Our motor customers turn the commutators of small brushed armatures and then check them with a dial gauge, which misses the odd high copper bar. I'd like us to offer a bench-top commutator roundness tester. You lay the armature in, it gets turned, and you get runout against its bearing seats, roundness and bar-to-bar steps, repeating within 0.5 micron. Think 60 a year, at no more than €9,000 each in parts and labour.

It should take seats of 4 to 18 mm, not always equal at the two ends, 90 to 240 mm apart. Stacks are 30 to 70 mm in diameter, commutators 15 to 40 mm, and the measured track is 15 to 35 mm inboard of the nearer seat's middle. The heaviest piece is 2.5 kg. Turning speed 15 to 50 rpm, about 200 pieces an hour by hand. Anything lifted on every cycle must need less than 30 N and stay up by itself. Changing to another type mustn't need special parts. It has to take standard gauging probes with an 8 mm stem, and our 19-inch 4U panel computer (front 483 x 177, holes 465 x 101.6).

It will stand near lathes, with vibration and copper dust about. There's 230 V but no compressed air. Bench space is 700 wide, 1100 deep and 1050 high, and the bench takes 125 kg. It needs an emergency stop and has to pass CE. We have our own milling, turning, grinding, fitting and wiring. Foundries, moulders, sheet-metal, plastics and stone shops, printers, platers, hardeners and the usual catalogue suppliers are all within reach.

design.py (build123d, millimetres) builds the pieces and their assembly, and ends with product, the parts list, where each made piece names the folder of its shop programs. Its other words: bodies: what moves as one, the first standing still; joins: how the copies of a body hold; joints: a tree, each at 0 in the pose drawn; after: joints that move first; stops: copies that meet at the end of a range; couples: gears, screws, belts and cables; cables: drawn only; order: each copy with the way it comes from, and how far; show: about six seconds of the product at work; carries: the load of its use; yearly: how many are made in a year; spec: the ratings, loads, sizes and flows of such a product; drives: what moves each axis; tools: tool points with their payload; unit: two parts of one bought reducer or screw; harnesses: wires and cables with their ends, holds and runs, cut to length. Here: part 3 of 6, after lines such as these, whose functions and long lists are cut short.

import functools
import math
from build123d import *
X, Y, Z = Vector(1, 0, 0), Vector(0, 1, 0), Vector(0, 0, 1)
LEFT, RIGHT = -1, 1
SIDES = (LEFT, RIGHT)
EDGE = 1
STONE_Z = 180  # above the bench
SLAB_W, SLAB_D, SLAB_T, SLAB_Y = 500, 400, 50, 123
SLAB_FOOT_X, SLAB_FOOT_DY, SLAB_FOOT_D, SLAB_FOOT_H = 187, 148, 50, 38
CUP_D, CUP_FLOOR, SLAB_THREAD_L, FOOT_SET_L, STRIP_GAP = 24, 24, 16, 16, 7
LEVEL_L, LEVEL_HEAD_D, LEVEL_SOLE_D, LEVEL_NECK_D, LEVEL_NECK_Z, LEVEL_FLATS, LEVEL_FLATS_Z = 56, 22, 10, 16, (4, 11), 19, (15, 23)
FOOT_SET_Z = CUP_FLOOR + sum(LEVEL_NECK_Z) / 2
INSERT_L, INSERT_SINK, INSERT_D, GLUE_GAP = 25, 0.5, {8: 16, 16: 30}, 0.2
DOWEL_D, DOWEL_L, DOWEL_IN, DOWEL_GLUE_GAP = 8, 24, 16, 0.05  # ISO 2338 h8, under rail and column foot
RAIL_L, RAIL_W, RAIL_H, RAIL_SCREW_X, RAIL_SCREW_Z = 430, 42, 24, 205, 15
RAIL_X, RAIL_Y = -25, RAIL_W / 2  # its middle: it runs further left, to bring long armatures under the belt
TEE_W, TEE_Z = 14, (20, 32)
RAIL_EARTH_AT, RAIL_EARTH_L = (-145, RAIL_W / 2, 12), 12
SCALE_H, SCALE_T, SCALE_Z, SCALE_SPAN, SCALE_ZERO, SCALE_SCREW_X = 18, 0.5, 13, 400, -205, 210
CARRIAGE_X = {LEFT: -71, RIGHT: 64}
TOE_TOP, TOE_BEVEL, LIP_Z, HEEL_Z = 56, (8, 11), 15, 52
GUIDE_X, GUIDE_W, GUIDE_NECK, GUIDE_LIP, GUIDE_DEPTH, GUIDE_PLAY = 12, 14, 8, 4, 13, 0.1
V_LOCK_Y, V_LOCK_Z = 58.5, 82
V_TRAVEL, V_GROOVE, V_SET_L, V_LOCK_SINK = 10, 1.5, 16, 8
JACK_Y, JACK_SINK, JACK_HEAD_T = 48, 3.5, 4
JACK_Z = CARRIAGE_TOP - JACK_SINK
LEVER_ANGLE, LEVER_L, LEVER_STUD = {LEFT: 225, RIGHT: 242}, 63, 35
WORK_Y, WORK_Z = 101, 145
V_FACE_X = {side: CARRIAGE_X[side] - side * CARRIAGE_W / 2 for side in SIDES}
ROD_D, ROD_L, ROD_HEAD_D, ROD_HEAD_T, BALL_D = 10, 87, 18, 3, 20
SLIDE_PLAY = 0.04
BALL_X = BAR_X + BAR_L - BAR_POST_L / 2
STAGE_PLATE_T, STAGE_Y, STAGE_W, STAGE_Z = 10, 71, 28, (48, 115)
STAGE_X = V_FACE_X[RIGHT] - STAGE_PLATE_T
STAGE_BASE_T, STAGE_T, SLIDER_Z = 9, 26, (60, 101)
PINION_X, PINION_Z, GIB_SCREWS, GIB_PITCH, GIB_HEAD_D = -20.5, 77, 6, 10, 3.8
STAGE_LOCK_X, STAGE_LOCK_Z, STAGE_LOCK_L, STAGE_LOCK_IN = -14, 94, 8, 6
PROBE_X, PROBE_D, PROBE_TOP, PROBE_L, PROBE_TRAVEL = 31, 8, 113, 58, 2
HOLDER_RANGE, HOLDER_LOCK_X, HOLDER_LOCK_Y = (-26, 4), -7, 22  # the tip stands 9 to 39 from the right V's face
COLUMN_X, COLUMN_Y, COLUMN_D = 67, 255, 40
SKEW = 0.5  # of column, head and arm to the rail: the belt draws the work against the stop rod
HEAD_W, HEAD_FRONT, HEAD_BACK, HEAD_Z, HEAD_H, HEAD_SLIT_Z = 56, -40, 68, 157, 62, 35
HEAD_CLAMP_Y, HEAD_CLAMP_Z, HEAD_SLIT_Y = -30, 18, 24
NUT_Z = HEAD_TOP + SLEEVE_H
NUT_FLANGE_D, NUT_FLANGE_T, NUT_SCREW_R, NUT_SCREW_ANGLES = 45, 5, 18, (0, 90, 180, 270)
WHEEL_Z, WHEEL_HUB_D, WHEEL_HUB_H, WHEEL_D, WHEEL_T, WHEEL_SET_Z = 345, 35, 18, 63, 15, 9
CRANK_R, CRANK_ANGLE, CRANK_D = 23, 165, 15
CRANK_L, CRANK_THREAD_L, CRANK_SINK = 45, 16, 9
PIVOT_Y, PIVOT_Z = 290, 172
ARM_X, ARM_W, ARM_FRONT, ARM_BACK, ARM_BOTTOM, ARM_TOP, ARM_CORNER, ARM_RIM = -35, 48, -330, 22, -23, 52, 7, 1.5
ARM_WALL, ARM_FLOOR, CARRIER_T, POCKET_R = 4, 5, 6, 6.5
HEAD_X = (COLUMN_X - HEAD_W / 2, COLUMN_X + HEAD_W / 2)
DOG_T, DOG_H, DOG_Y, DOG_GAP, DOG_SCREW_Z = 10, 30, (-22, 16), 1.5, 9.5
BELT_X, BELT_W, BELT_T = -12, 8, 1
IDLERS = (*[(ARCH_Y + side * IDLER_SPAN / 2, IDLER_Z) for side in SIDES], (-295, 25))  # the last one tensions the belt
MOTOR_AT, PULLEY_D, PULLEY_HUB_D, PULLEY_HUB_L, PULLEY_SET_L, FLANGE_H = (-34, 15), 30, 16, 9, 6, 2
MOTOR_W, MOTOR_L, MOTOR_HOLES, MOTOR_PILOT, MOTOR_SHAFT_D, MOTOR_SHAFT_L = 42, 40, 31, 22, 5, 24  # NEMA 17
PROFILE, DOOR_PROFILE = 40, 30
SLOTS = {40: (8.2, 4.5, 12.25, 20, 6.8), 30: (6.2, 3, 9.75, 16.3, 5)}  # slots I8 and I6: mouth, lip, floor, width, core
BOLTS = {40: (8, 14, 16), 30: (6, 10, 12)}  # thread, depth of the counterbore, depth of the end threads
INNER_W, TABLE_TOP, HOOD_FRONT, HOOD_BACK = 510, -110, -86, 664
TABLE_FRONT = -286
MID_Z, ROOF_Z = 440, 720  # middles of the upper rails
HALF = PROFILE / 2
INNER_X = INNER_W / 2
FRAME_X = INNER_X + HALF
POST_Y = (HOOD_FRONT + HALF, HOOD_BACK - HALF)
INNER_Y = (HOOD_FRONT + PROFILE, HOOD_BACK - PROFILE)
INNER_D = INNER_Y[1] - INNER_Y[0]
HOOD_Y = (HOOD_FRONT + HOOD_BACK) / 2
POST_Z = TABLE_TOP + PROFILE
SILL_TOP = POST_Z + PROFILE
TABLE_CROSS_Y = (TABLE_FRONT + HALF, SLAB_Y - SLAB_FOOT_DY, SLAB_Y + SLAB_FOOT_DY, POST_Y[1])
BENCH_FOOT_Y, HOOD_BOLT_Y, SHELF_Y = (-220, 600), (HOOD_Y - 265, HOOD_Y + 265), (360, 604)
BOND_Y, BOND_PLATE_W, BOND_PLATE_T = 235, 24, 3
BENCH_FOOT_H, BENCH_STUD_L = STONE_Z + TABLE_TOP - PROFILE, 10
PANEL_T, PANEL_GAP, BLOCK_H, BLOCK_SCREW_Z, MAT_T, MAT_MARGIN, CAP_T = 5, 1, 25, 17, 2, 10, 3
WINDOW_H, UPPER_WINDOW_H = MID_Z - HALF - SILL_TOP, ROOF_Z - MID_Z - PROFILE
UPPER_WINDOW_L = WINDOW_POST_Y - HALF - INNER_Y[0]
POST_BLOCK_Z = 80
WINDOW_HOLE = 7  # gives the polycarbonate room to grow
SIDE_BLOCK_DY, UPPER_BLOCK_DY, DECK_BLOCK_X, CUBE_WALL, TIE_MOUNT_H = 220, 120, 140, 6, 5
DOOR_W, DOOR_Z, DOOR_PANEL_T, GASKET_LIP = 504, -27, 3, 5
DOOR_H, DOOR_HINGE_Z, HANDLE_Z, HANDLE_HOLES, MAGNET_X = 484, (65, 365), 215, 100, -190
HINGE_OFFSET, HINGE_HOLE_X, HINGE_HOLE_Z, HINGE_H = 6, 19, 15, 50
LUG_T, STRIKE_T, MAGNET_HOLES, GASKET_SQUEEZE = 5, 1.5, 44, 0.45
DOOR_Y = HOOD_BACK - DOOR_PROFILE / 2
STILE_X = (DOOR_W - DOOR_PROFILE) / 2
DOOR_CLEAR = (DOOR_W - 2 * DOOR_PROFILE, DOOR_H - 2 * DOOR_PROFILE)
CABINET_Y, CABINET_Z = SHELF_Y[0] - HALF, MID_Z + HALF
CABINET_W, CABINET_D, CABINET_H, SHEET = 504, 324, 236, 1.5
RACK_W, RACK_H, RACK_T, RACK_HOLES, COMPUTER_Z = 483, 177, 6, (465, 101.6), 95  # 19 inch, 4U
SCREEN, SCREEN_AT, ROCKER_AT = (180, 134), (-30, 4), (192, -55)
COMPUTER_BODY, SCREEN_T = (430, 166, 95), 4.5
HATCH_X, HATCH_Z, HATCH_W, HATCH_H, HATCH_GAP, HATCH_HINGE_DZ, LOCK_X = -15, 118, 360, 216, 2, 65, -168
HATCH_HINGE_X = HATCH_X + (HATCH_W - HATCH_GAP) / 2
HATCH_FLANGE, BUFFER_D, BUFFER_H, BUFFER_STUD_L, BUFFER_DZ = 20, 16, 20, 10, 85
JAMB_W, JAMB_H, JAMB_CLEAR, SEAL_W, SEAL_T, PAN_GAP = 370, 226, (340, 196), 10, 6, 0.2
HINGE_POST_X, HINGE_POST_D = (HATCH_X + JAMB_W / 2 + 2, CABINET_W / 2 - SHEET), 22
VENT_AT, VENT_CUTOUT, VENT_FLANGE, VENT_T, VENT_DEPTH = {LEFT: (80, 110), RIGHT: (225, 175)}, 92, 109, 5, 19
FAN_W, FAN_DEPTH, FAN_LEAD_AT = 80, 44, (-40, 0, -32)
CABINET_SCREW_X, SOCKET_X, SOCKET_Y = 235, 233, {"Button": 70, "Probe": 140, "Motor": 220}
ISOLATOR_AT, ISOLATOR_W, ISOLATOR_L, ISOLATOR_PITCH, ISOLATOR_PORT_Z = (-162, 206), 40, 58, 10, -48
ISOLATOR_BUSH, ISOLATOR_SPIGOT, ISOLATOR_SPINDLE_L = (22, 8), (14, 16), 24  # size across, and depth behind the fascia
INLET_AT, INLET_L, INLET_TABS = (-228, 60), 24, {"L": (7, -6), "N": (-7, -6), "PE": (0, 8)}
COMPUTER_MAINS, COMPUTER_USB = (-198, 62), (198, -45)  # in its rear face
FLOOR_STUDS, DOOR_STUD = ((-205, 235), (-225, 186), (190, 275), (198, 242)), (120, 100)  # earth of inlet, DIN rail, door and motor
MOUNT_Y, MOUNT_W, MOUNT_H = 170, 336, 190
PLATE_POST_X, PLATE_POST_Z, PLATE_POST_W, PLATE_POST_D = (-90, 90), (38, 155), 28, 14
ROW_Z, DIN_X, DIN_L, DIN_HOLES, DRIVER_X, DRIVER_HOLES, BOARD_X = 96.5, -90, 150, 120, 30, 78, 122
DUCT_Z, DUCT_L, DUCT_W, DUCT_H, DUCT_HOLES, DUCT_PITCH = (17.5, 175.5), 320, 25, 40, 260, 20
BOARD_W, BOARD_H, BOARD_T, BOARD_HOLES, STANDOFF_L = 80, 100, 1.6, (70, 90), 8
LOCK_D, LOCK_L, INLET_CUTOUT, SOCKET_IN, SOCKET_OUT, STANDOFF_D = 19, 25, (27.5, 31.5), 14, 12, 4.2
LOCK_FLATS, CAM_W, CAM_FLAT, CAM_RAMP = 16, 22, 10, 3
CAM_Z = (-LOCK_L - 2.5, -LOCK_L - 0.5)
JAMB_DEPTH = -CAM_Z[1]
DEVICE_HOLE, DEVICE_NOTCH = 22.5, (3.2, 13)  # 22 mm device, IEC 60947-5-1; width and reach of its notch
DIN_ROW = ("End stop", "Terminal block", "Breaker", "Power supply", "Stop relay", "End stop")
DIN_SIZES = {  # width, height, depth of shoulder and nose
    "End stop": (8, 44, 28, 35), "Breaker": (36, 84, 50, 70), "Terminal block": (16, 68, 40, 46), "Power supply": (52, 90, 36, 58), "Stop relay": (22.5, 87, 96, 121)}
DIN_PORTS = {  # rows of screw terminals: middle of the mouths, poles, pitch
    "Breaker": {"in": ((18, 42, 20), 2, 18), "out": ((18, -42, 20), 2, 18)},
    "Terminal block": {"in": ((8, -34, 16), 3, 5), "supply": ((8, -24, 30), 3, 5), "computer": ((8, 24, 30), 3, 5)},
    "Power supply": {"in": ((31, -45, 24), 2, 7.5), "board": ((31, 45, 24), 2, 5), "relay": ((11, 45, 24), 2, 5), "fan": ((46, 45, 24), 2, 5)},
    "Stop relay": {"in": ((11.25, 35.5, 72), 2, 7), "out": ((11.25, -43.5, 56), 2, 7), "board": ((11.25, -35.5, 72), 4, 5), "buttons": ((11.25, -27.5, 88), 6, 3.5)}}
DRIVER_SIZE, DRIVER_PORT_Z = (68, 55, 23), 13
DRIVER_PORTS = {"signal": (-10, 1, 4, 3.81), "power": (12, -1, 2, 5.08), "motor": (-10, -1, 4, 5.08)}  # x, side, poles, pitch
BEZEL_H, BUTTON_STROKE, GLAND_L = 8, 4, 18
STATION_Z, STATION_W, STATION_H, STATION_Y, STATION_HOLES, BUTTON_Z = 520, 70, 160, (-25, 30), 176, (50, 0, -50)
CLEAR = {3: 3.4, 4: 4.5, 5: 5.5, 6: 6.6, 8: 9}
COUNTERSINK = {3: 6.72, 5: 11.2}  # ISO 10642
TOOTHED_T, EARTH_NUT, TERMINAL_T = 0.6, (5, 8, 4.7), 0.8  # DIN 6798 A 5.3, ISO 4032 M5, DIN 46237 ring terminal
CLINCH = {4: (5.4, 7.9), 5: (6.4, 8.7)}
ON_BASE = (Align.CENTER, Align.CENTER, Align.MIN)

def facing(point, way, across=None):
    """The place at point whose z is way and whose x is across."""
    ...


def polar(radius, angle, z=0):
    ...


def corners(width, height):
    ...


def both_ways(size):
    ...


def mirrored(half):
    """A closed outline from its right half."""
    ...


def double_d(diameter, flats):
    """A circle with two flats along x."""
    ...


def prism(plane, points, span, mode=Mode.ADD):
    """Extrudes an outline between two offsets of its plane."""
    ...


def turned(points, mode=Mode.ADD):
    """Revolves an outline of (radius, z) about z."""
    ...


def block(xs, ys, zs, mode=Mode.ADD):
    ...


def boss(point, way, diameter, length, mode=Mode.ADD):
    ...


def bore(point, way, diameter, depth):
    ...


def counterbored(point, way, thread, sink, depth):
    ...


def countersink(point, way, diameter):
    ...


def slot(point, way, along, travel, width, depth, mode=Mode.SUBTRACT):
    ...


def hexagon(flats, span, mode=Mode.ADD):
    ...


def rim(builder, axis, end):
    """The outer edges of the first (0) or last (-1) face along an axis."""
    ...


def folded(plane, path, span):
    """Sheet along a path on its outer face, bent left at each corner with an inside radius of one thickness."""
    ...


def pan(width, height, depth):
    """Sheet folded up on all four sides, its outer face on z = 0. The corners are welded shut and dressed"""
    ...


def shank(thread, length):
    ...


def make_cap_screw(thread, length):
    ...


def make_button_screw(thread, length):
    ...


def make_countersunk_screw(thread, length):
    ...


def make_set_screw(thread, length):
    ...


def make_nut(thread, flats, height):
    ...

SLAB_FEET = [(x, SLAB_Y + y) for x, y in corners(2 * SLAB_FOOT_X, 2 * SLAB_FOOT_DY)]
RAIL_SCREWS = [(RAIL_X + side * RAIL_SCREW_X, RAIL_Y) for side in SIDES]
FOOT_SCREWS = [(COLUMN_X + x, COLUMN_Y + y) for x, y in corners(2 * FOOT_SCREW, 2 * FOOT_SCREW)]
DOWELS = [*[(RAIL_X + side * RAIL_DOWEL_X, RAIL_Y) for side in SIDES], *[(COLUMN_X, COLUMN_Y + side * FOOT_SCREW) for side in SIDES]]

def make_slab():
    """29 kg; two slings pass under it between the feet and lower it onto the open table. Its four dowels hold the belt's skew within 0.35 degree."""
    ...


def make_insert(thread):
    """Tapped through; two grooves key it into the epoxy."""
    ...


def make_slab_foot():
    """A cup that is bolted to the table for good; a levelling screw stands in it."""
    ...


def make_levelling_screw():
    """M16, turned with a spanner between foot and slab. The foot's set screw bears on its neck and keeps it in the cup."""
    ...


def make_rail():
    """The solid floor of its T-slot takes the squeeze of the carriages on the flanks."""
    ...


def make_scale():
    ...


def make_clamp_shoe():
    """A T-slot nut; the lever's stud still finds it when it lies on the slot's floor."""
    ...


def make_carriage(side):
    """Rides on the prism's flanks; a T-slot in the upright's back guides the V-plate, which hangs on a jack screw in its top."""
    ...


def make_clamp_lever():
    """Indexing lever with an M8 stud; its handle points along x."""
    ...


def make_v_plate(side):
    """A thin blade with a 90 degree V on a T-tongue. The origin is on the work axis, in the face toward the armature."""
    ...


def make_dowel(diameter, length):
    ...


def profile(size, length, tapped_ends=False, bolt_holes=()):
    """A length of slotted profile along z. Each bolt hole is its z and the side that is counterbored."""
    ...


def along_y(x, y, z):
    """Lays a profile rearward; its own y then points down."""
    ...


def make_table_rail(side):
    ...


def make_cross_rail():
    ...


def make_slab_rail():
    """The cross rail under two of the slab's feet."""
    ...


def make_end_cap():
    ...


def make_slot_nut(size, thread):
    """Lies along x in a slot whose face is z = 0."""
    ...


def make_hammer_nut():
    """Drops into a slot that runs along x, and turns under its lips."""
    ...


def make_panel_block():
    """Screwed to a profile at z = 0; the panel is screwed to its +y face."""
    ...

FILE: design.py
@functools.cache
def make_slot_strip(length):
    """Snaps into a slot whose face is z = 0, from x = 0 on."""
    mouth, lip, *_ = SLOTS[PROFILE]
    half = mouth / 2
    with BuildPart() as strip:
        prism(Plane.YZ, mirrored([(half - 1, -1), (half - 1, -lip - 1.5), (half - 0.4, -lip - 1.5), (half + 0.4, -lip), (half, -lip), (half, 0)]), (0, length))
    return strip.part


@functools.cache
def make_bench_foot():
    with BuildPart() as foot:
        boss((0, 0, 0), Z, PROFILE, BENCH_FOOT_H)
        fillet(rim(foot, Axis.Z, 0), 3)
        boss((0, 0, BENCH_FOOT_H), Z, 8, BENCH_STUD_L)
    return foot.part


@functools.cache
def make_panel(width, height, holes, sunk=False):
    """Fills an opening of the frame; its outer face is z = 0."""
    with BuildPart() as panel:
        with BuildSketch():
            RectangleRounded(width - 2 * PANEL_GAP, height - 2 * PANEL_GAP, 3)
        extrude(amount=-PANEL_T)
        for x, y in holes:
            bore((x, y, 0), -Z, CLEAR[5] if sunk else WINDOW_HOLE, PANEL_T)
            if sunk:
                countersink((x, y, 0), -Z, COUNTERSINK[5])
    return panel.part


def opening(place, width, height, spread, extra=()):
    """An opening of the frame: its place, its size, and for each panel block the point of its edge and the way in."""
    return place, width, height, [*[(Vector(x, y), -math.copysign(1, y) * Y) for x, y in corners(2 * spread, height)], *extra]


def panel_holes(opened):
    return tuple(tuple(edge + way * BLOCK_SCREW_Z)[:2] for edge, way in opened[3])


def panel_in(opened, sunk=False):
    return make_panel(opened[1], opened[2], panel_holes(opened), sunk)


WINDOW_Z = SILL_TOP + WINDOW_H / 2
DECKS = [opening(Pos(0, (a + b) / 2, TABLE_TOP), INNER_W, b - a - PROFILE, DECK_BLOCK_X) for a, b in zip(TABLE_CROSS_Y, TABLE_CROSS_Y[1:])]
WINDOWS = [opening(facing((side * (FRAME_X + HALF), HOOD_Y, WINDOW_Z), side * X, side * Y), INNER_D, WINDOW_H, SIDE_BLOCK_DY,
                   [(Vector(-side * INNER_D / 2, POST_BLOCK_Z - WINDOW_Z), side * X)]) for side in SIDES]
UPPER_WINDOWS = [opening(facing((side * (FRAME_X + HALF), INNER_Y[0] + UPPER_WINDOW_L / 2, (MID_Z + ROOF_Z) / 2), side * X, side * Y),
                         UPPER_WINDOW_L, UPPER_WINDOW_H, UPPER_BLOCK_DY) for side in SIDES]
ROOF = opening(facing((0, HOOD_Y, ROOF_Z + HALF), Z, Y), INNER_D, INNER_W, SIDE_BLOCK_DY)
GLAZING = [*WINDOWS, *UPPER_WINDOWS, ROOF]
PANEL_BLOCKS = [place * facing(edge - Z * HALF, way, Z.cross(way)) for place, _, _, blocks in DECKS + GLAZING for edge, way in blocks]


def make_apron():
    return panel_in(DECKS[0], True)


def make_middle_deck():
    return panel_in(DECKS[1], True)


def make_rear_deck():
    return panel_in(DECKS[2], True)


def make_side_window():
    return panel_in(WINDOWS[1])


def make_upper_window():
    return panel_in(UPPER_WINDOWS[0])


def make_roof_window():
    return panel_in(ROOF)


def make_mat():
    with BuildPart() as mat:
        block(both_ways(DECKS[0][1] - 2 * MAT_MARGIN), both_ways(DECKS[0][2] - 2 * MAT_MARGIN), (0, MAT_T))
    return mat.part


@functools.cache
def make_tie_mount():
    """Self-adhesive; the cable lies along x over its bridge."""
    with BuildPart() as mount:
        block(both_ways(25), both_ways(25), (0, 1.5))
        block(both_ways(10), both_ways(5), (1.5, TIE_MOUNT_H))
        block(both_ways(5), both_ways(5), (1.5, 3.5), Mode.SUBTRACT)
    return mount.part


# ---------------------------------------------------------------- rear door

@functools.cache
def make_door_stile():
    with BuildPart() as stile:
        profile(DOOR_PROFILE, DOOR_H, bolt_holes=[(z, X) for z in (DOOR_PROFILE / 2, DOOR_H - DOOR_PROFILE / 2)])
    return stile.part


@functools.cache
def make_door_rail():
    with BuildPart() as rail:
        profile(DOOR_PROFILE, DOOR_CLEAR[0], True)
    return rail.part


def make_door_panel():
    with BuildPart() as panel:
        Box(DOOR_CLEAR[0] + 12, DOOR_CLEAR[1] + 12, DOOR_PANEL_T)
    return panel.part


@functools.cache
def make_door_gasket(length):
    """U-section along x in a slot whose face is z = 0, as it is before the panel spreads its lips."""
    mouth, panel = SLOTS[DOOR_PROFILE][0] / 2, DOOR_PANEL_T / 2 - GASKET_SQUEEZE
    with BuildPart() as gasket:
        prism(Plane.YZ, mirrored([(mouth, -8), (mouth, 0), (5, 0), (panel + 1, GASKET_LIP), (panel, GASKET_LIP), (panel, -6)]), both_ways(length))
    return gasket.part


@functools.cache
def make_hinge_leaf(side):
    """The right leaf is the fixed one and carries the pin. The origin is on the axis."""
    third = HINGE_H / 5
    with BuildPart() as leaf:
        block((side * 2, side * 28), (-HINGE_OFFSET, 0), both_ways(HINGE_H))
        fillet(leaf.edges().filter_by(Axis.Y).group_by(Axis.X)[-1 if side == RIGHT else 0], 4)
        boss((0, 0, -HINGE_H / 2), Z, 11, HINGE_H)
        if side == RIGHT:
            block(both_ways(13), both_ways(13), both_ways(2 * third), Mode.SUBTRACT)
            boss((0, 0, -third), Z, 5, 2 * third)
        else:
            for end in SIDES:
                block(both_ways(13), both_ways(13), (end * (third - 0.05), end * HINGE_H / 2), Mode.SUBTRACT)
            bore((0, 0, -third), Z, 5.1, 2 * third)
        for z in both_ways(2 * HINGE_HOLE_Z):
            bore((side * HINGE_HOLE_X, 0, z), -Y, CLEAR[5], HINGE_OFFSET)
            countersink((side * HINGE_HOLE_X, 0, z), -Y, COUNTERSINK[5])
    return leaf.part


def make_door_handle():
    half = HANDLE_HOLES / 2
    with BuildPart() as handle:
        prism(Plane.XZ, mirrored([(half - 16, 26), (half - 10, 0), (half + 10, 0), (half + 4, 36)]), both_ways(20))
        fillet(handle.edges().filter_by(Axis.Y).filter_by_position(Axis.Z, 20, 40), 8)
        for x in both_ways(HANDLE_HOLES):
            counterbored((x, 0, 36), -Z, 5, 36 - LUG_T, 36)
    return handle.part


def make_door_magnet():
    with BuildPart() as magnet:
        block(both_ways(60), both_ways(16), (0, LUG_T))
        block(both_ways(30), both_ways(16), (0, PROFILE - DOOR_PROFILE - STRIKE_T))
        for x in both_ways(MAGNET_HOLES):
            bore((x, 0, 0), Z, CLEAR[5], LUG_T)
    return magnet.part


def make_door_strike():
    with BuildPart() as strike:
        block(both_ways(30), both_ways(22), (0, STRIKE_T))
    return strike.part


# ---------------------------------------------------------------- control cabinet

RACK_SCREWS = [(x, COMPUTER_Z + z) for x, z in corners(*RACK_HOLES)]
CABINET_SCREWS = [(side * CABINET_SCREW_X, y - CABINET_Y) for y in SHELF_Y for side in SIDES]
HATCH_HINGE_HOLES = [hinge + hole for hinge in both_ways(2 * HATCH_HINGE_DZ) for hole in both_ways(2 * HINGE_HOLE_Z)]
POST_SCREWS = [(x, z) for x in PLATE_POST_X for z in PLATE_POST_Z]
MOUNT_SCREWS = [*[(DIN_X + x, ROW_Z, 1) for x in both_ways(DIN_HOLES)], *[(DRIVER_X + x, ROW_Z, 3) for x in both_ways(DRIVER_HOLES)],
                *[(x, z, 1.5) for z in DUCT_Z for x in both_ways(DUCT_HOLES)]]  # x, z, thickness under the head
BOARD_SCREWS = [(BOARD_X + x, ROW_Z + z) for x, z in corners(*BOARD_HOLES)]

# Folded sheets: plane, path of the outer face, span across
TRAY_FOLD = (Plane.YZ, [(0, CABINET_H - SHEET), (0, 0), (CABINET_D, 0), (CABINET_D, CABINET_H - SHEET)], both_ways(CABINET_W - 2 * SHEET))
SHELL_FOLD = (Plane.XZ, mirrored([(CABINET_W / 2, 0), (CABINET_W / 2, CABINET_H)]), (-CABINET_D, 0))
POST_FOLD = (Plane.XY, [(HINGE_POST_X[0], 0), *[(x, -HINGE_POST_D) for x in HINGE_POST_X], (HINGE_POST_X[1], 0)], (2 * SHEET, CABINET_H - 2 * SHEET))
PLATE_POST_FOLD = (Plane.XY, mirrored([(PLATE_POST_W / 2, -PLATE_POST_D), (PLATE_POST_W / 2, 0)]), (0, CABINET_H - 2 * SHEET))


def make_cabinet_tray():
    """Fascia, floor and rear wall."""
    with BuildPart() as tray:
        folded(*TRAY_FOLD)
        chamfer(tray.edges().filter_by(Axis.Y).group_by(Axis.Z)[-1], SHEET)
        with BuildSketch(Plane.XZ):
            with Locations((0, COMPUTER_Z)):
                RectangleRounded(COMPUTER_BODY[0] + 2, COMPUTER_BODY[1] + 2, 1)
            with Locations(*RACK_SCREWS):
                Circle(CLINCH[5][0] / 2)
            with Locations(ISOLATOR_AT):
                Circle(DEVICE_HOLE / 2)
                Rectangle(*DEVICE_NOTCH, align=(Align.CENTER, Align.MIN))
        extrude(amount=-SHEET, mode=Mode.SUBTRACT)
        with BuildSketch(Plane.XZ.offset(-CABINET_D)):
            with Locations((HATCH_X, HATCH_Z)):
                RectangleRounded(HATCH_W, HATCH_H, HATCH_GAP)
            with Locations(*[(HATCH_HINGE_X + HINGE_HOLE_X, HATCH_Z + z) for z in HATCH_HINGE_HOLES]):
                Circle(CLINCH[5][0] / 2)
            with Locations(INLET_AT):
                Rectangle(*INLET_CUTOUT)
        extrude(amount=SHEET, mode=Mode.SUBTRACT)
        with BuildSketch():
            with Locations(*CABINET_SCREWS):
                Circle(CLEAR[5] / 2)
            with Locations(*[(SOCKET_X, y) for y in SOCKET_Y.values()]):
                Circle(12.2 / 2)
            with Locations(*FLOOR_STUDS):
                Circle(2.5)
        extrude(amount=SHEET, mode=Mode.SUBTRACT)
    return tray.part


def make_cabinet_shell():
    """Top and sides, with the cut-outs of filter fan and exit filter."""
    with BuildPart() as shell:
        folded(*SHELL_FOLD)
        for side, at in VENT_AT.items():
            with Locations((side * CABINET_W / 2, *at)):
                Box(2 * SHEET, VENT_CUTOUT, VENT_CUTOUT, mode=Mode.SUBTRACT)
    return shell.part


def make_filter(fan=False):
    """A louvred grille over a filter mat, with or without a fan behind it; it snaps into the wall, z = 0."""
    with BuildPart() as unit:
        with BuildSketch():
            RectangleRounded(VENT_FLANGE, VENT_FLANGE, 4)
        extrude(amount=VENT_T)
        block(both_ways(VENT_CUTOUT), both_ways(VENT_CUTOUT), (-VENT_DEPTH, 0))
        for plane in (Plane.XZ, Plane.YZ):
            prism(plane, mirrored([(VENT_CUTOUT / 2, -8), (VENT_CUTOUT / 2 + 0.5, -SHEET)]), both_ways(16))
        with Locations((0, 0, EDGE)), GridLocations(0, 10, 1, 9):
            Box(VENT_CUTOUT - 4, 6, VENT_T, align=ON_BASE, mode=Mode.SUBTRACT)
        if fan:
            block(both_ways(FAN_W), both_ways(FAN_W), (-FAN_DEPTH, 0))
        with BuildSketch(Plane.XY.offset(-FAN_DEPTH if fan else -VENT_DEPTH)):
            with GridLocations(0, 8, 1, 9):
                Rectangle(FAN_W, 5)
            Circle(FAN_W / 2 - 2, mode=Mode.INTERSECT)  # finger guard
        extrude(amount=3, mode=Mode.SUBTRACT)
    return unit.part


def make_cabinet_door():
    """A pan whose rim sinks a third into the seal. The origin is the middle of its outer face, and z points into the cabinet."""
    lock_hole = double_d(LOCK_D + 0.4, LOCK_FLATS + 0.4)
    with BuildPart() as door:
        pan(HATCH_W - 2 * HATCH_GAP, HATCH_H - 2 * HATCH_GAP, HATCH_FLANGE)
        with BuildSketch():
            with Locations(*[(HATCH_HINGE_X - HINGE_HOLE_X - HATCH_X, z) for z in HATCH_HINGE_HOLES]):
                Circle(CLINCH[5][0] / 2)
            with Locations((LOCK_X - HATCH_X, 0)):
                add(lock_hole)
            with Locations((DOOR_STUD[0] - HATCH_X, DOOR_STUD[1] - HATCH_Z)):
                Circle(2.5)
        extrude(amount=SHEET, mode=Mode.SUBTRACT)
    return door.part


def make_door_jamb():
    """Welded all round behind the opening: it carries the seal, and the lock's cam turns behind it."""
    with BuildPart() as jamb:
        pan(JAMB_W, JAMB_H, JAMB_DEPTH - SHEET)
        with BuildSketch():
            RectangleRounded(*JAMB_CLEAR, 2)
        extrude(amount=SHEET, mode=Mode.SUBTRACT)
    return jamb.part


def make_door_seal():
    """Closed-cell EPDM in one piece, as it is before the door presses it."""
    width, height = JAMB_W - 4 * SHEET, JAMB_H - 4 * SHEET
    with BuildPart() as seal:
        with BuildSketch():
            RectangleRounded(width, height, 2)
            RectangleRounded(width - 2 * SEAL_W, height - 2 * SEAL_W, 2, mode=Mode.SUBTRACT)
        extrude(amount=SEAL_T)
    return seal.part


def make_hinge_post():
    """A channel welded behind the hinges; with the rear wall it makes a box that the open door can't twist."""
    with BuildPart() as post:
        folded(*POST_FOLD)
    return post.part


@functools.cache
def make_plate_post():
    """A channel welded between floor and roof; the mounting plate is screwed to its web, y = 0."""
    with BuildPart() as post:
        folded(*PLATE_POST_FOLD)
        for z in PLATE_POST_Z:
            bore((0, 0, z), -Y, CLINCH[5][0], SHEET)
    return post.part


@functools.cache
def make_door_buffer():
    """On the right rear post; the open cabinet door lies on it before its hinges fold shut."""
    with BuildPart() as buffer:
        turned([*shank(5, BUFFER_STUD_L), (2.5, 0), (BUFFER_D / 2, 0), (BUFFER_D / 2, BUFFER_H), (0, BUFFER_H)])
    return buffer.part


def quarter_turn_bore(top, diameter, depth):
    """A bore with a recess in which a spindle's lug turns through 90 degrees."""
    reach = diameter / 2 + 2.5
    bore((0, 0, top), -Z, diameter + 0.1, depth)
    block((-1, reach), (-1, reach), (0, 2.1), Mode.SUBTRACT)


def quarter_turn_spindle(bottom, diameter, length):
    boss((0, 0, bottom), Z, diameter, length)
    block((0, diameter / 2 + 2), both_ways(2), (0.05, 2.05))


def make_lock_barrel():
    with BuildPart() as barrel:
        turned([(0, 0), (12.5, 0), (11.5, 3), (0, 3)])
        extrude(double_d(LOCK_D, LOCK_FLATS), -LOCK_L)
        quarter_turn_bore(3, 10, LOCK_L + 3)
    return barrel.part


def make_lock_plug():
    with BuildPart() as plug:
        quarter_turn_spindle(CAM_Z[1], 10, LOCK_L + 4)
        block(both_ways(7), both_ways(7), (CAM_Z[0] + 0.1, -LOCK_L))
        block(both_ways(1.6), both_ways(7), (-4, 4), Mode.SUBTRACT)
        bore((0, 0, CAM_Z[0]), Z, 4, 9)
    return plug.part


def make_lock_cam():
    """Its edges are bent back as ramps, which draw the door into the seal."""
    edge, flat = CAM_W / 2, CAM_FLAT / 2
    with BuildPart() as cam:
        prism(Plane.YZ, mirrored([(flat, CAM_Z[0]), (edge, CAM_Z[0] - CAM_RAMP), (edge, CAM_Z[1] - CAM_RAMP), (flat, CAM_Z[1])]), (-8, 26))
        block(both_ways(7.1), both_ways(7.1), CAM_Z, Mode.SUBTRACT)
    return cam.part


def make_computer():
    """19 inch 4U panel with keypad, USB sockets and key switch; z = 0 lies on the fascia."""
    with BuildPart() as computer:
        with BuildSketch():
            RectangleRounded(RACK_W, RACK_H, 3)
            with GridLocations(*RACK_HOLES, 2, 2):
                Circle(3, mode=Mode.SUBTRACT)
        extrude(amount=RACK_T)
        block(both_ways(COMPUTER_BODY[0]), both_ways(COMPUTER_BODY[1]), (-COMPUTER_BODY[2], 0))
        with BuildSketch(Plane.XY.offset(RACK_T)):
            with Locations(SCREEN_AT):
                Rectangle(*SCREEN)
            with Locations((118, -50), (138, -50)):
                Rectangle(6, 13.5)
            with Locations(ROCKER_AT):
                Rectangle(19, 12.7)
        extrude(amount=-RACK_T, mode=Mode.SUBTRACT)
        with Locations(SCREEN_AT):
            Box(SCREEN[0] + 8, SCREEN[1] + 8, SCREEN_T, align=ON_BASE, mode=Mode.SUBTRACT)  # the display lies behind a lip
        with BuildSketch(Plane.XY.offset(RACK_T)):
            with Locations((-172, SCREEN_AT[1])):
                with GridLocations(22, 22, 3, 6):
                    RectangleRounded(17, 17, 2)  # keypad
            with Locations((ROCKER_AT[0], -4)):
                RectangleRounded(32, 36, 3)
        extrude(amount=0.8)
        boss((ROCKER_AT[0], -4, RACK_T), Z, 20, 6)
        boss((15, -RACK_H / 2 + 8, RACK_T), Z, 7, 2)
        with Locations((*COMPUTER_MAINS, -COMPUTER_BODY[2])):
            Box(25.4, 17.4, 17, align=ON_BASE, mode=Mode.SUBTRACT)  # IEC C14
            with Locations((-7, -2), (0, 2), (7, -2)):
                Box(2, 4, 17, align=ON_BASE)
        with Locations((*COMPUTER_USB, -COMPUTER_BODY[2])):
            Box(12.5, 5.1, 12, align=ON_BASE, mode=Mode.SUBTRACT)  # USB-A
        with BuildSketch(Plane.XY.offset(-COMPUTER_BODY[2])):
            with GridLocations(10, 0, 24, 1):
                Rectangle(5, COMPUTER_BODY[1])  # cooling ribs
        extrude(amount=8, mode=Mode.SUBTRACT)
    return computer.part


def make_screen():
    with BuildPart() as screen:
        Box(SCREEN[0] + 4, SCREEN[1] + 4, SCREEN_T, align=ON_BASE)
    return screen.part


def make_power_rocker():
    with BuildPart() as rocker:
        Box(19, 12.7, RACK_T, align=ON_BASE)
        block(both_ways(21), both_ways(15), (RACK_T, RACK_T + 2))
        prism(Plane.XZ, [(-8, RACK_T + 2), (8, RACK_T + 2), (8, RACK_T + 5), (-8, RACK_T + 3)], both_ways(10))
    return rocker.part


def screw_terminal(mouth, way, up, size):
    """The wire's entry, and the well over its clamp screw."""
    bore(mouth, way, size, 9)
    bore(mouth + way * 5 + up * size, up, size, 40)


def make_isolator():
    """The front plate with its M22 bush, which a lug keeps from turning and a nut holds, and the barbed spigot for the contact block."""
    across, end = ISOLATOR_SPIGOT
    with BuildPart() as switch:
        block(both_ways(44), both_ways(44), (0, 4))
        fillet(switch.edges().filter_by(Axis.Z), 4)
        boss((0, 0, 0), -Z, *ISOLATOR_BUSH)
        block(both_ways(DEVICE_NOTCH[0] - 0.3), (0, DEVICE_NOTCH[1] - 0.3), (0.3 - SHEET, 0))
        block(both_ways(across), both_ways(across), (-end, 0))
        prism(Plane.XZ, mirrored([(across / 2, -end), (across / 2 + 0.5, 3 - end)]), both_ways(6))
        quarter_turn_bore(4, 6, end + 4)
    return switch.part

def make_isolator_block():
    """Pushed straight onto the spigot. The inlet's wires enter on the left, the breaker's on the right; all four clamp screws face the cabinet's door."""
    across, end = ISOLATOR_SPIGOT
    with BuildPart() as contacts:
        block(both_ways(ISOLATOR_W), both_ways(ISOLATOR_W), (-ISOLATOR_L, -ISOLATOR_BUSH[1]))
        block(both_ways(across), both_ways(across), (-end, 0), Mode.SUBTRACT)
        block(both_ways(across + 2), both_ways(7), (-end, 3 - end), Mode.SUBTRACT)
        bore((0, 0, 0), -Z, 6.1, ISOLATOR_SPINDLE_L + 1)
        for x, y in corners(ISOLATOR_W, ISOLATOR_PITCH):
            screw_terminal(Vector(x, y, ISOLATOR_PORT_Z), -math.copysign(1, x) * X, -Z, 5)
    return contacts.part


def make_isolator_knob():
    with BuildPart() as knob:
        quarter_turn_spindle(-ISOLATOR_SPINDLE_L, 6, ISOLATOR_SPINDLE_L + 5)
        boss((0, 0, 4.05), Z, 30, 5)
        slot((0, 0, 9), Z, Y, 28, 9, 14, Mode.ADD)
    return knob.part


def make_mains_inlet():
    """IEC C14 with fuse drawer; it snaps into the wall."""
    width, height = INLET_CUTOUT
    with BuildPart() as inlet:
        block(both_ways(width + 4), both_ways(height + 4), (0, 3))
        block(both_ways(width), both_ways(height), (-INLET_L, 0))
        prism(Plane.XZ, mirrored([(width / 2, -8), (width / 2 + 0.5, -SHEET)]), both_ways(10))
        prism(Plane.XY, mirrored([(12, -3), (12, 8), (7.5, 13)]), (-14, 3), Mode.SUBTRACT)
        block(both_ways(22), (-13, -6), (2, 3), Mode.SUBTRACT)
        for x, y in ((-7, 3), (0, 7), (7, 3)):
            block((x - 1, x + 1), (y - 2, y + 2), (-14, 0))
        with Locations(*[(x, y, -INLET_L - 8) for x, y in INLET_TABS.values()]):
            Box(4.8, 0.8, 8, align=ON_BASE)  # DIN 46244 tabs
    return inlet.part


def make_panel_socket(coding, poles):
    """M12 socket, IEC 61076-2-101; the poles and the keyway or rib of its insert take one kind of plug only. z = 0 is the wall's outer face."""
    keyways, ribs = {"A": ((0,), ()), "B": ((), (0,))}[coding]
    with BuildPart() as socket:
        boss((0, 0, -SOCKET_IN), Z, 12, SOCKET_IN + SOCKET_OUT)
        hexagon(16, (0, 3))
        with BuildSketch(Plane.XY.offset(SOCKET_OUT)):
            Circle(5.1)
            Circle(4.1, mode=Mode.SUBTRACT)
            for angle in keyways + ribs:
                with PolarLocations(4.1, 1, angle):
                    Circle(0.8, mode=Mode.ADD if angle in keyways else Mode.SUBTRACT)
            with Locations((0, 0), *[polar(2.5, 360 * (pin + 0.5) / (poles - 1)) for pin in range(poles - 1)]):
                Circle(0.5)
        extrude(amount=-8, mode=Mode.SUBTRACT)
    return socket.part


@functools.cache
def make_earth_stud():
    with BuildPart() as stud:
        turned([(0, 0), (2.5, 0), (2.5, 15.4), (1.9, 16), (0, 16)])
    return stud.part


@functools.cache
def make_toothed_washer():
    with BuildPart() as washer:
        with BuildSketch():
            Circle(5)
            Circle(5.3 / 2, mode=Mode.SUBTRACT)
            with PolarLocations(5, 11):
                Rectangle(2.4, 0.5, mode=Mode.SUBTRACT)
        extrude(amount=TOOTHED_T)
    return washer.part


def make_mounting_plate():
    """Carries the switchgear on its rear face, y = 0."""
    with BuildPart() as plate:
        block(both_ways(MOUNT_W), (-SHEET, 0), (0, MOUNT_H))
        fillet(plate.edges().filter_by(Axis.Y), 3)
        for x, z, _ in MOUNT_SCREWS:
            bore((x, 0, z), -Y, CLINCH[4][0], SHEET)
        for x, z in BOARD_SCREWS:
            bore((x, 0, z), -Y, STANDOFF_D, SHEET)
        for x, z in POST_SCREWS:
            bore((x, 0, z), -Y, CLEAR[6], SHEET)
    return plate.part


def make_din_rail():
    """Top-hat rail 35 x 7.5, EN 60715."""
    with BuildPart() as rail:
        prism(Plane.YZ, mirrored([(13.5, 0), (13.5, 6.5), (17.5, 6.5), (17.5, 7.5), (12.5, 7.5), (12.5, 1)]), both_ways(DIN_L))
        for x in both_ways(DIN_HOLES):
            bore((x, 0, 0), Z, CLEAR[4], 1)
    return rail.part


@functools.cache
def make_din_device(name):
    """A device on the rail, from x = 0 on: its terminals lie in the shoulders, beside its nose."""
    width, height, shoulder, depth = DIN_SIZES[name]
    nose = min(height / 5, 22.5)
    with BuildPart() as device:
        prism(Plane.YZ, mirrored([(17.5, 7.5), (17.5, 6.5), (16.8, 6.5), (17.5, 4), (height / 2, 4), (height / 2, shoulder), (nose, shoulder), (nose, depth)]), (0, width))
        for (x, y, z), poles, pitch in DIN_PORTS.get(name, {}).values():
            if abs(y) < height / 2:
                block((0, width), (y, math.copysign(height / 2, y)), (z - 6, shoulder), Mode.SUBTRACT)
            for k in range(poles):
                screw_terminal(Vector(x + (k - (poles - 1) / 2) * pitch, y, z), -math.copysign(1, y) * Y, Z, min(pitch - 1.2, 7))
        if name == "Breaker":
            prism(Plane.YZ, [(-4, depth), (6, depth), (12, depth + 7), (8, depth + 10)], (3, width - 3))
    return device.part


def din_place(index):
    """Where the device of that number sits on the rail; seen from the door they run from right to left."""
    return on_mounting_plate(DIN_X - DIN_L / 2 + 4 + sum(DIN_SIZES[name][0] for name in DIN_ROW[:index + 1]), ROW_Z)


def on_mounting_plate(x, z, out=0):
    return facing((HATCH_X + x, MOUNT_Y + out, SHEET + z), Y, -X)


def make_stepper_driver():
    width, height, depth = DRIVER_SIZE
    with BuildPart() as driver:
        block(both_ways(DRIVER_HOLES + 8), both_ways(height), (0, 3))
        block(both_ways(width), both_ways(height), (3, depth))
        for x in both_ways(DRIVER_HOLES):
            bore((x, 0, 0), Z, CLEAR[4], 3)
        for x, side, poles, pitch in DRIVER_PORTS.values():
            with Locations((x, side * height / 2, DRIVER_PORT_Z)):
                Box(poles * pitch + 1, 16, 3 * pitch, mode=Mode.SUBTRACT)
                with Locations((0, -side * 5, 0)), GridLocations(pitch, 0, poles, 1):
                    Box(1, 6, 1)
    return driver.part


@functools.cache
def make_wiring_duct():
    half, groove = DUCT_W / 2, DUCT_H - 3
    with BuildPart() as duct:
        prism(Plane.YZ, mirrored([(half, 0), (half, groove - 2), (half - 0.5, groove - 2), (half - 0.5, groove), (half, groove), (half, DUCT_H),
                                  (half - 1.5, DUCT_H), (half - 1.5, 1.5)]), both_ways(DUCT_L))
        with BuildSketch(Plane.XY.offset(8)):
            with GridLocations(DUCT_PITCH, 0, DUCT_L // DUCT_PITCH - 1, 1):
                Rectangle(8, DUCT_W)
        extrude(amount=DUCT_H, mode=Mode.SUBTRACT)
        for x in both_ways(DUCT_HOLES):
            bore((x, 0, 0), Z, CLEAR[4], 1.5)
    return duct.part


@functools.cache
def make_duct_lid():
    half, groove = DUCT_W / 2, DUCT_H - 3
    with BuildPart() as lid:
        prism(Plane.YZ, mirrored([(half, DUCT_H), (half, groove), (half - 0.5, groove), (half + 0.3, groove - 2), (half + 1.2, groove - 2), (half + 1.2, DUCT_H + 1.2)]),
              both_ways(DUCT_L))
    return lid.part


def make_interface_board():
    with BuildPart() as board:
        with BuildSketch():
            RectangleRounded(BOARD_W, BOARD_H, 2)
            with GridLocations(*BOARD_HOLES, 2, 2):
                Circle(1.6, mode=Mode.SUBTRACT)
        extrude(amount=BOARD_T)
    return board.part


def make_button_station():
    """Three-button box on the inner face of the right front post, x = 0."""
    with BuildPart() as station:
        block((-STATION_W, 0), STATION_Y, both_ways(STATION_H))
        fillet(station.edges().filter_by(Axis.Y).group_by(Axis.X)[0], 6)
        block((-LUG_T, 0), both_ways(20), both_ways(STATION_HOLES + 14))
        for z in both_ways(STATION_HOLES):
            bore((0, 0, z), -X, CLEAR[5], LUG_T)
        for z in BUTTON_Z:
            boss((-STATION_W / 2, STATION_Y[0], z), -Y, 29, BEZEL_H)
            bore((-STATION_W / 2, STATION_Y[0] - BEZEL_H, z), Y, 22.2, 20)
            bore((-STATION_W / 2, STATION_Y[0] - BEZEL_H + 18, z), Y, 24.2, 2 + BUTTON_STROKE)
        boss((-STATION_W / 2, STATION_Y[1], BUTTON_Z[-1]), Y, 16, GLAND_L)
    return station.part


def make_button(head, height):
    """The origin is the mouth of its bezel."""
    with BuildPart() as button:
        turned([(0, -20), (12, -20), (12, -18), (11, -18), (11, height - 1), (0, height - 1)])
        boss((0, 0, height), -Z, head, min(height, 10))
        fillet(rim(button, Axis.Z, -1), min(height / 3, 5))
    return button.part


# ---------------------------------------------------------------- places

STONE = Pos(0, 0, STONE_Z)
RAIL = STONE * Pos(0, RAIL_Y, 0)
WORK = STONE * Pos(0, WORK_Y, WORK_Z)
STAGE = STONE * Pos(STAGE_X, STAGE_Y, 0)
PROBE = STONE * Pos(PROBE_X, WORK_Y, 0)
FOOT = STONE * Pos(COLUMN_X, COLUMN_Y, 0)
COLUMN = FOOT * Rot(0, 0, SKEW)
PIVOT = COLUMN * Pos(-COLUMN_X, PIVOT_Y - COLUMN_Y, PIVOT_Z)
ACROSS = polar(1, SKEW)  # the x of column, head and arm
DOOR = STONE * Pos(0, DOOR_Y, DOOR_Z + DOOR_H / 2)
CABINET = STONE * Pos(0, CABINET_Y, CABINET_Z)
FASCIA = CABINET * facing((0, 0, 0), -Y, X)
STATION = STONE * Pos(INNER_X, POST_Y[0], STATION_Z)
TABLE_Z, SILL_Z = TABLE_TOP - HALF, POST_Z + HALF
HOOD_CROSS = [(POST_Y[1], SILL_Z), *[(y, MID_Z) for y in SHELF_Y]]
BOLT_SEAT = HALF - BOLTS[PROFILE][1]
CARRIER_X = ARM_X + CARRIER_T
DOG_X = HEAD_X[1] + DOG_GAP

LEVERS = [RAIL * Pos(CARRIAGE_X[side], 0, TOE_TOP) * Rot(0, 0, LEVER_ANGLE[side]) for side in SIDES]
V_LOCKS = [RAIL * facing((V_FACE_X[side] + side * (GUIDE_X + GUIDE_W / 2 - V_GROOVE), V_LOCK_Y, V_LOCK_Z), side * X) for side in SIDES]
JACKS = [RAIL * Pos(V_FACE_X[side] + side * GUIDE_X, JACK_Y, JACK_Z) for side in SIDES]
STAGE_LOCK = STAGE * facing((STAGE_LOCK_X, STAGE_LOCK_IN - STAGE_LOCK_L - STAGE_W / 2, STAGE_LOCK_Z), -Y)
HOLDER_LOCK = PROBE * Pos(HOLDER_LOCK_X, HOLDER_LOCK_Y, SLIDER_Z[1])
BALL_KNOB = WORK * facing((BALL_X, -(ROD_D - SLIDE_PLAY) / 2, 0), -Y)
PINION = STAGE * facing((PINION_X, 0, PINION_Z), -Y)
HEAD_CLAMP = COLUMN * facing((HEAD_W / 2, HEAD_CLAMP_Y, HEAD_Z + HEAD_CLAMP_Z), X)
NUT_SCREWS = [COLUMN * Pos(polar(NUT_SCREW_R, angle, NUT_Z + NUT_FLANGE_T)) for angle in NUT_SCREW_ANGLES]
CRANK_SCREW = COLUMN * facing(polar(CRANK_R, CRANK_ANGLE, WHEEL_Z + WHEEL_HUB_H + CRANK_SINK), -Z)
MOTOR = PIVOT * facing((ARM_X, *MOTOR_AT), X, Z)
MOTOR_BACK = MOTOR * facing((0, 0, -MOTOR_L), -Z, X)
IDLER_PLACES = [PIVOT * facing((BELT_X, y, z), X, Z) for y, z in IDLERS]
CUBES = [STONE * Pos(x, HOOD_Y + y, ROOF_Z) * Rot(0, 0, turn) for (x, y), turn in zip(corners(2 * FRAME_X, POST_Y[1] - POST_Y[0]), (180, 270, 90, 0))]
DOOR_HINGES = [STONE * Pos(FRAME_X - HINGE_HOLE_X, HOOD_BACK + HINGE_OFFSET, z) for z in DOOR_HINGE_Z]
HATCH_HINGES = [CABINET * Pos(HATCH_HINGE_X, CABINET_D + HINGE_OFFSET, HATCH_Z + z) for z in both_ways(2 * HATCH_HINGE_DZ)]
BUFFERS = [CABINET * facing((FRAME_X, CABINET_D, HATCH_Z + z), Y, Z) for z in both_ways(2 * BUFFER_DZ)]
HANDLE = STONE * facing((-STILE_X, HOOD_BACK, HANDLE_Z), Y, Z)
MAGNET = STONE * facing((MAGNET_X, INNER_Y[1], MID_Z), Y, X)
LOCK = CABINET * facing((LOCK_X, CABINET_D, HATCH_Z), Y, -X)
ISOLATOR = FASCIA * Pos(*ISOLATOR_AT)
BUTTONS = [STATION * facing((-STATION_W / 2, STATION_Y[0] - BEZEL_H, z), -Y) for z in BUTTON_Z]
SOCKETS = {name: CABINET * facing((SOCKET_X, y, 0), -Z, X) for name, y in SOCKET_Y.items()}
VENTS = {side: CABINET * facing((side * CABINET_W / 2, *at), side * X, side * Y) for side, at in VENT_AT.items()}
JAMB = CABINET * facing((HATCH_X, CABINET_D - JAMB_DEPTH, HATCH_Z), Y, X)
COMPUTER = FASCIA * Pos(0, COMPUTER_Z)
INLET = CABINET * facing((INLET_AT[0], CABINET_D, INLET_AT[1]), Y, X)
EARTH_STUDS = [*[CABINET * Pos(x, y) for x, y in FLOOR_STUDS], CABINET * facing((DOOR_STUD[0], CABINET_D, DOOR_STUD[1]), -Y, X)]
BOND_PLATE = STONE * facing((-FRAME_X, BOND_Y, SILL_TOP), Z, Y)
BONDS = [RAIL * Pos(RAIL_X, 0, 0) * facing(RAIL_EARTH_AT, Y), BOND_PLATE * Pos(0, 0, BOND_PLATE_T)]  # the ends of the gauge's earth lead
DRIVER = CABINET * on_mounting_plate(DRIVER_X, ROW_Z)
DUCTS = [CABINET * on_mounting_plate(0, z) for z in DUCT_Z]
GLASS_X, WALL_X = FRAME_X + HALF - PANEL_T, CABINET_W / 2 - SHEET
MOTOR_CABLE_X = -140
TIES = {  # along each cable, what each tie mount sticks on and its place
    "Motor cable": [("Slab-1", STONE * facing((MOTOR_CABLE_X, SLAB_Y + SLAB_D / 2, -SLAB_T / 2), Y, Z)),
                    *[("Rear deck-1", STONE * facing((MOTOR_CABLE_X, y, TABLE_TOP), Z, Y)) for y in (410, 520)],
                    *[("Rear deck-1", STONE * facing((x, 600, TABLE_TOP), Z, X)) for x in (-60, 62, 184)],
                    ("Side sill-2", STONE * facing((INNER_X, 600, SILL_Z), -X, Z)),
                    *[("Right rear post-1", STONE * facing((FRAME_X, INNER_Y[1], z), -Y, Z)) for z in (70, 180, 290)]],
    "Probe cable": [*[("Slab-1", STONE * facing((x, 308, 0), Z, X)) for x in (5, 100, 195)],
                    ("Side window-2", STONE * facing((GLASS_X, 400, 8), -X, Y)),
                    *[("Side window-2", STONE * facing((GLASS_X, CABINET_Y + SOCKET_Y["Probe"], z), -X, Z)) for z in (90, 190, 290)]],
    "Button cable": [*[("Middle rail-2", STONE * facing((INNER_X, y, MID_Z), -X, Y)) for y in (100, 210)],
                     ("Side window-2", STONE * facing((GLASS_X, 320, 365), -X, Y))],
    "Mains wires": [("Cabinet shell-1", CABINET * facing((-WALL_X, 225, 125), X, Z - Y)), ("Cabinet shell-1", CABINET * facing((-WALL_X, 130, 200), X, -Y))],
    "Button leads": [("Cabinet tray-1", CABINET * facing((205, 150, SHEET), Z, 2 * Y - X))],
    "Probe leads": [("Cabinet shell-1", CABINET * facing((WALL_X, 185, 70), -X, Y))],
    "Gauge earth": [("Slab-1", STONE * facing((-205, 125, 0), Z, Y - X))],
}
TIE_MOUNTS = [mount for mounts in TIES.values() for mount in mounts]


def hinge_holes(hinges, side, out):
    """The places of one leaf's screws, out from the face that the hinges lie on."""
    return [hinge * facing((side * HINGE_HOLE_X, out - HINGE_OFFSET, z), Y, Z) for hinge in hinges for z in both_ways(2 * HINGE_HOLE_Z)]


def panel_screws(openings):
    return [opened[0] * Pos(x, y) for opened in openings for x, y in panel_holes(opened)]


HAMMER_NUTS = [*[STONE * place for place in PANEL_BLOCKS], *[CABINET * Pos(x, y, 0) for x, y in CABINET_SCREWS],
               *[STATION * facing((0, 0, z), -X, Z) for z in both_ways(STATION_HOLES)], *[MAGNET * Pos(x, 0, 0) for x in both_ways(MAGNET_HOLES)],
               *hinge_holes(DOOR_HINGES, RIGHT, 0), *BUFFERS, BOND_PLATE]


if __name__ == "__main__":
    flip = Rot(180, 0, 0)
    on_work = WORK * facing((0, 0, 0), X, Z)
    on_pivot = PIVOT * facing((0, 0, 0), X, Z)
    frame_bolt, panel_screw = make_cap_screw(8, 40), make_button_screw(5, 12)
    door_rail_z = (DOOR_H - DOOR_PROFILE) / 2
    assembly = Compound(children=[
        STONE * along_y(-FRAME_X, TABLE_FRONT, TABLE_Z) * make_table_rail(LEFT),  # Left table rail-1
        STONE * along_y(FRAME_X, TABLE_FRONT, TABLE_Z) * make_table_rail(RIGHT),  # Right table rail-1
        *[STONE * facing((-INNER_X, y, TABLE_Z), X, Y) * make_cross_rail() for y in TABLE_CROSS_Y[::3]],  # Cross rail
        *[STONE * facing((-INNER_X, y, TABLE_Z), X, Y) * make_slab_rail() for y in TABLE_CROSS_Y[1:3]],  # Slab rail
        *[STONE * facing((side * (FRAME_X + BOLT_SEAT), y, TABLE_Z), side * X) * frame_bolt for side in SIDES for y in TABLE_CROSS_Y],  # Frame bolt
        *[Pos(side * FRAME_X, y, 0) * make_bench_foot() for side in SIDES for y in BENCH_FOOT_Y],  # Bench foot
        *[facing((side * FRAME_X, y, BENCH_FOOT_H), -Z, Y) * make_slot_nut(PROFILE, 8) for y in BENCH_FOOT_Y for side in SIDES],  # Bench nut
        *[STONE * facing((side * FRAME_X, y, TABLE_Z), way, X) * make_end_cap() for y, way in ((TABLE_FRONT, -Y), (HOOD_BACK, Y)) for side in SIDES],  # End cap
        *[place * make_hammer_nut() for place in HAMMER_NUTS],  # Hammer nut
        *[STONE * place * make_panel_block() for place in PANEL_BLOCKS],  # Panel block
        *[STONE * place * Pos(0, 0, LUG_T) * panel_screw for place in PANEL_BLOCKS],  # Block screw
        STONE * DECKS[0][0] * make_apron(),  # Apron-1
        STONE * DECKS[1][0] * make_middle_deck(),  # Middle deck-1
        STONE * DECKS[2][0] * make_rear_deck(),  # Rear deck-1
        *[STONE * place * make_countersunk_screw(5, 12) for place in panel_screws(DECKS)],  # Deck screw
        STONE * DECKS[0][0] * make_mat(),  # Mat-1
        STONE * Pos(STRIP_GAP - SLAB_FOOT_X, TABLE_CROSS_Y[1], TABLE_TOP) * make_slot_strip(2 * (SLAB_FOOT_X - STRIP_GAP)),  # Table strip-1
        *[STONE * facing((side * INNER_X, TABLE_CROSS_Y[1], TABLE_TOP), Z, -side * X) * make_slot_strip(INNER_X - SLAB_FOOT_X - STRIP_GAP) for side in SIDES],  # Foot strip

        STONE * Pos(0, SLAB_Y, 0) * make_slab(),  # Slab-1
        *[STONE * facing((x, y, -INSERT_SINK), -Z) * make_insert(8) for x, y in RAIL_SCREWS + FOOT_SCREWS],  # Top insert
        *[STONE * Pos(x, y, INSERT_SINK - SLAB_T) * make_insert(16) for x, y in SLAB_FEET],  # Foot insert
        *[STONE * Pos(x, y, -DOWEL_IN) * make_dowel(DOWEL_D, DOWEL_L) for x, y in DOWELS],  # Slab dowel
        *[STONE * Pos(x, y, TABLE_TOP) * make_slab_foot() for x, y in SLAB_FEET],  # Slab foot
        *[STONE * Pos(x, y, TABLE_TOP + CUP_FLOOR) * make_levelling_screw() for x, y in SLAB_FEET],  # Levelling screw
        *[STONE * facing((x - LEVEL_NECK_D / 2 - FOOT_SET_L, y, TABLE_TOP + FOOT_SET_Z), -X) * make_set_screw(6, FOOT_SET_L) for x, y in SLAB_FEET],  # Foot set screw
        *[STONE * facing((x, y, INSERT_SINK - SLAB_T), -Z) * make_nut(16, 24, 8) for x, y in SLAB_FEET],  # Foot nut
        *[STONE * facing((x, y, TABLE_Z - BOLT_SEAT), -Z) * frame_bolt for x, y in SLAB_FEET],  # Slab bolt

        RAIL * Pos(RAIL_X, 0, 0) * make_rail(),  # Rail-1
        *[STONE * Pos(x, y, RAIL_SCREW_Z) * make_cap_screw(8, 30) for x, y in RAIL_SCREWS],  # Stone screw
        STONE * facing((RAIL_X, 0, SCALE_Z), -Y, X) * make_scale(),  # Scale-1
        *[STONE * facing((RAIL_X + side * SCALE_SCREW_X, -SCALE_T, SCALE_Z), -Y) * make_button_screw(3, 6) for side in SIDES],  # Scale screw
        RAIL * Pos(CARRIAGE_X[LEFT], 0, 0) * make_carriage(LEFT),  # Left carriage-1
        RAIL * Pos(CARRIAGE_X[RIGHT], 0, 0) * make_carriage(RIGHT),  # Right carriage-1
        *[RAIL * Pos(CARRIAGE_X[side], 0, TEE_Z[1]) * make_clamp_shoe() for side in SIDES],  # Clamp shoe
        *[place * make_clamp_lever() for place in LEVERS],  # Clamp lever
        WORK * Pos(V_FACE_X[LEFT], 0, 0) * make_v_plate(LEFT),  # Left V plate-1
        WORK * Pos(V_FACE_X[RIGHT], 0, 0) * make_v_plate(RIGHT),  # Right V plate-1
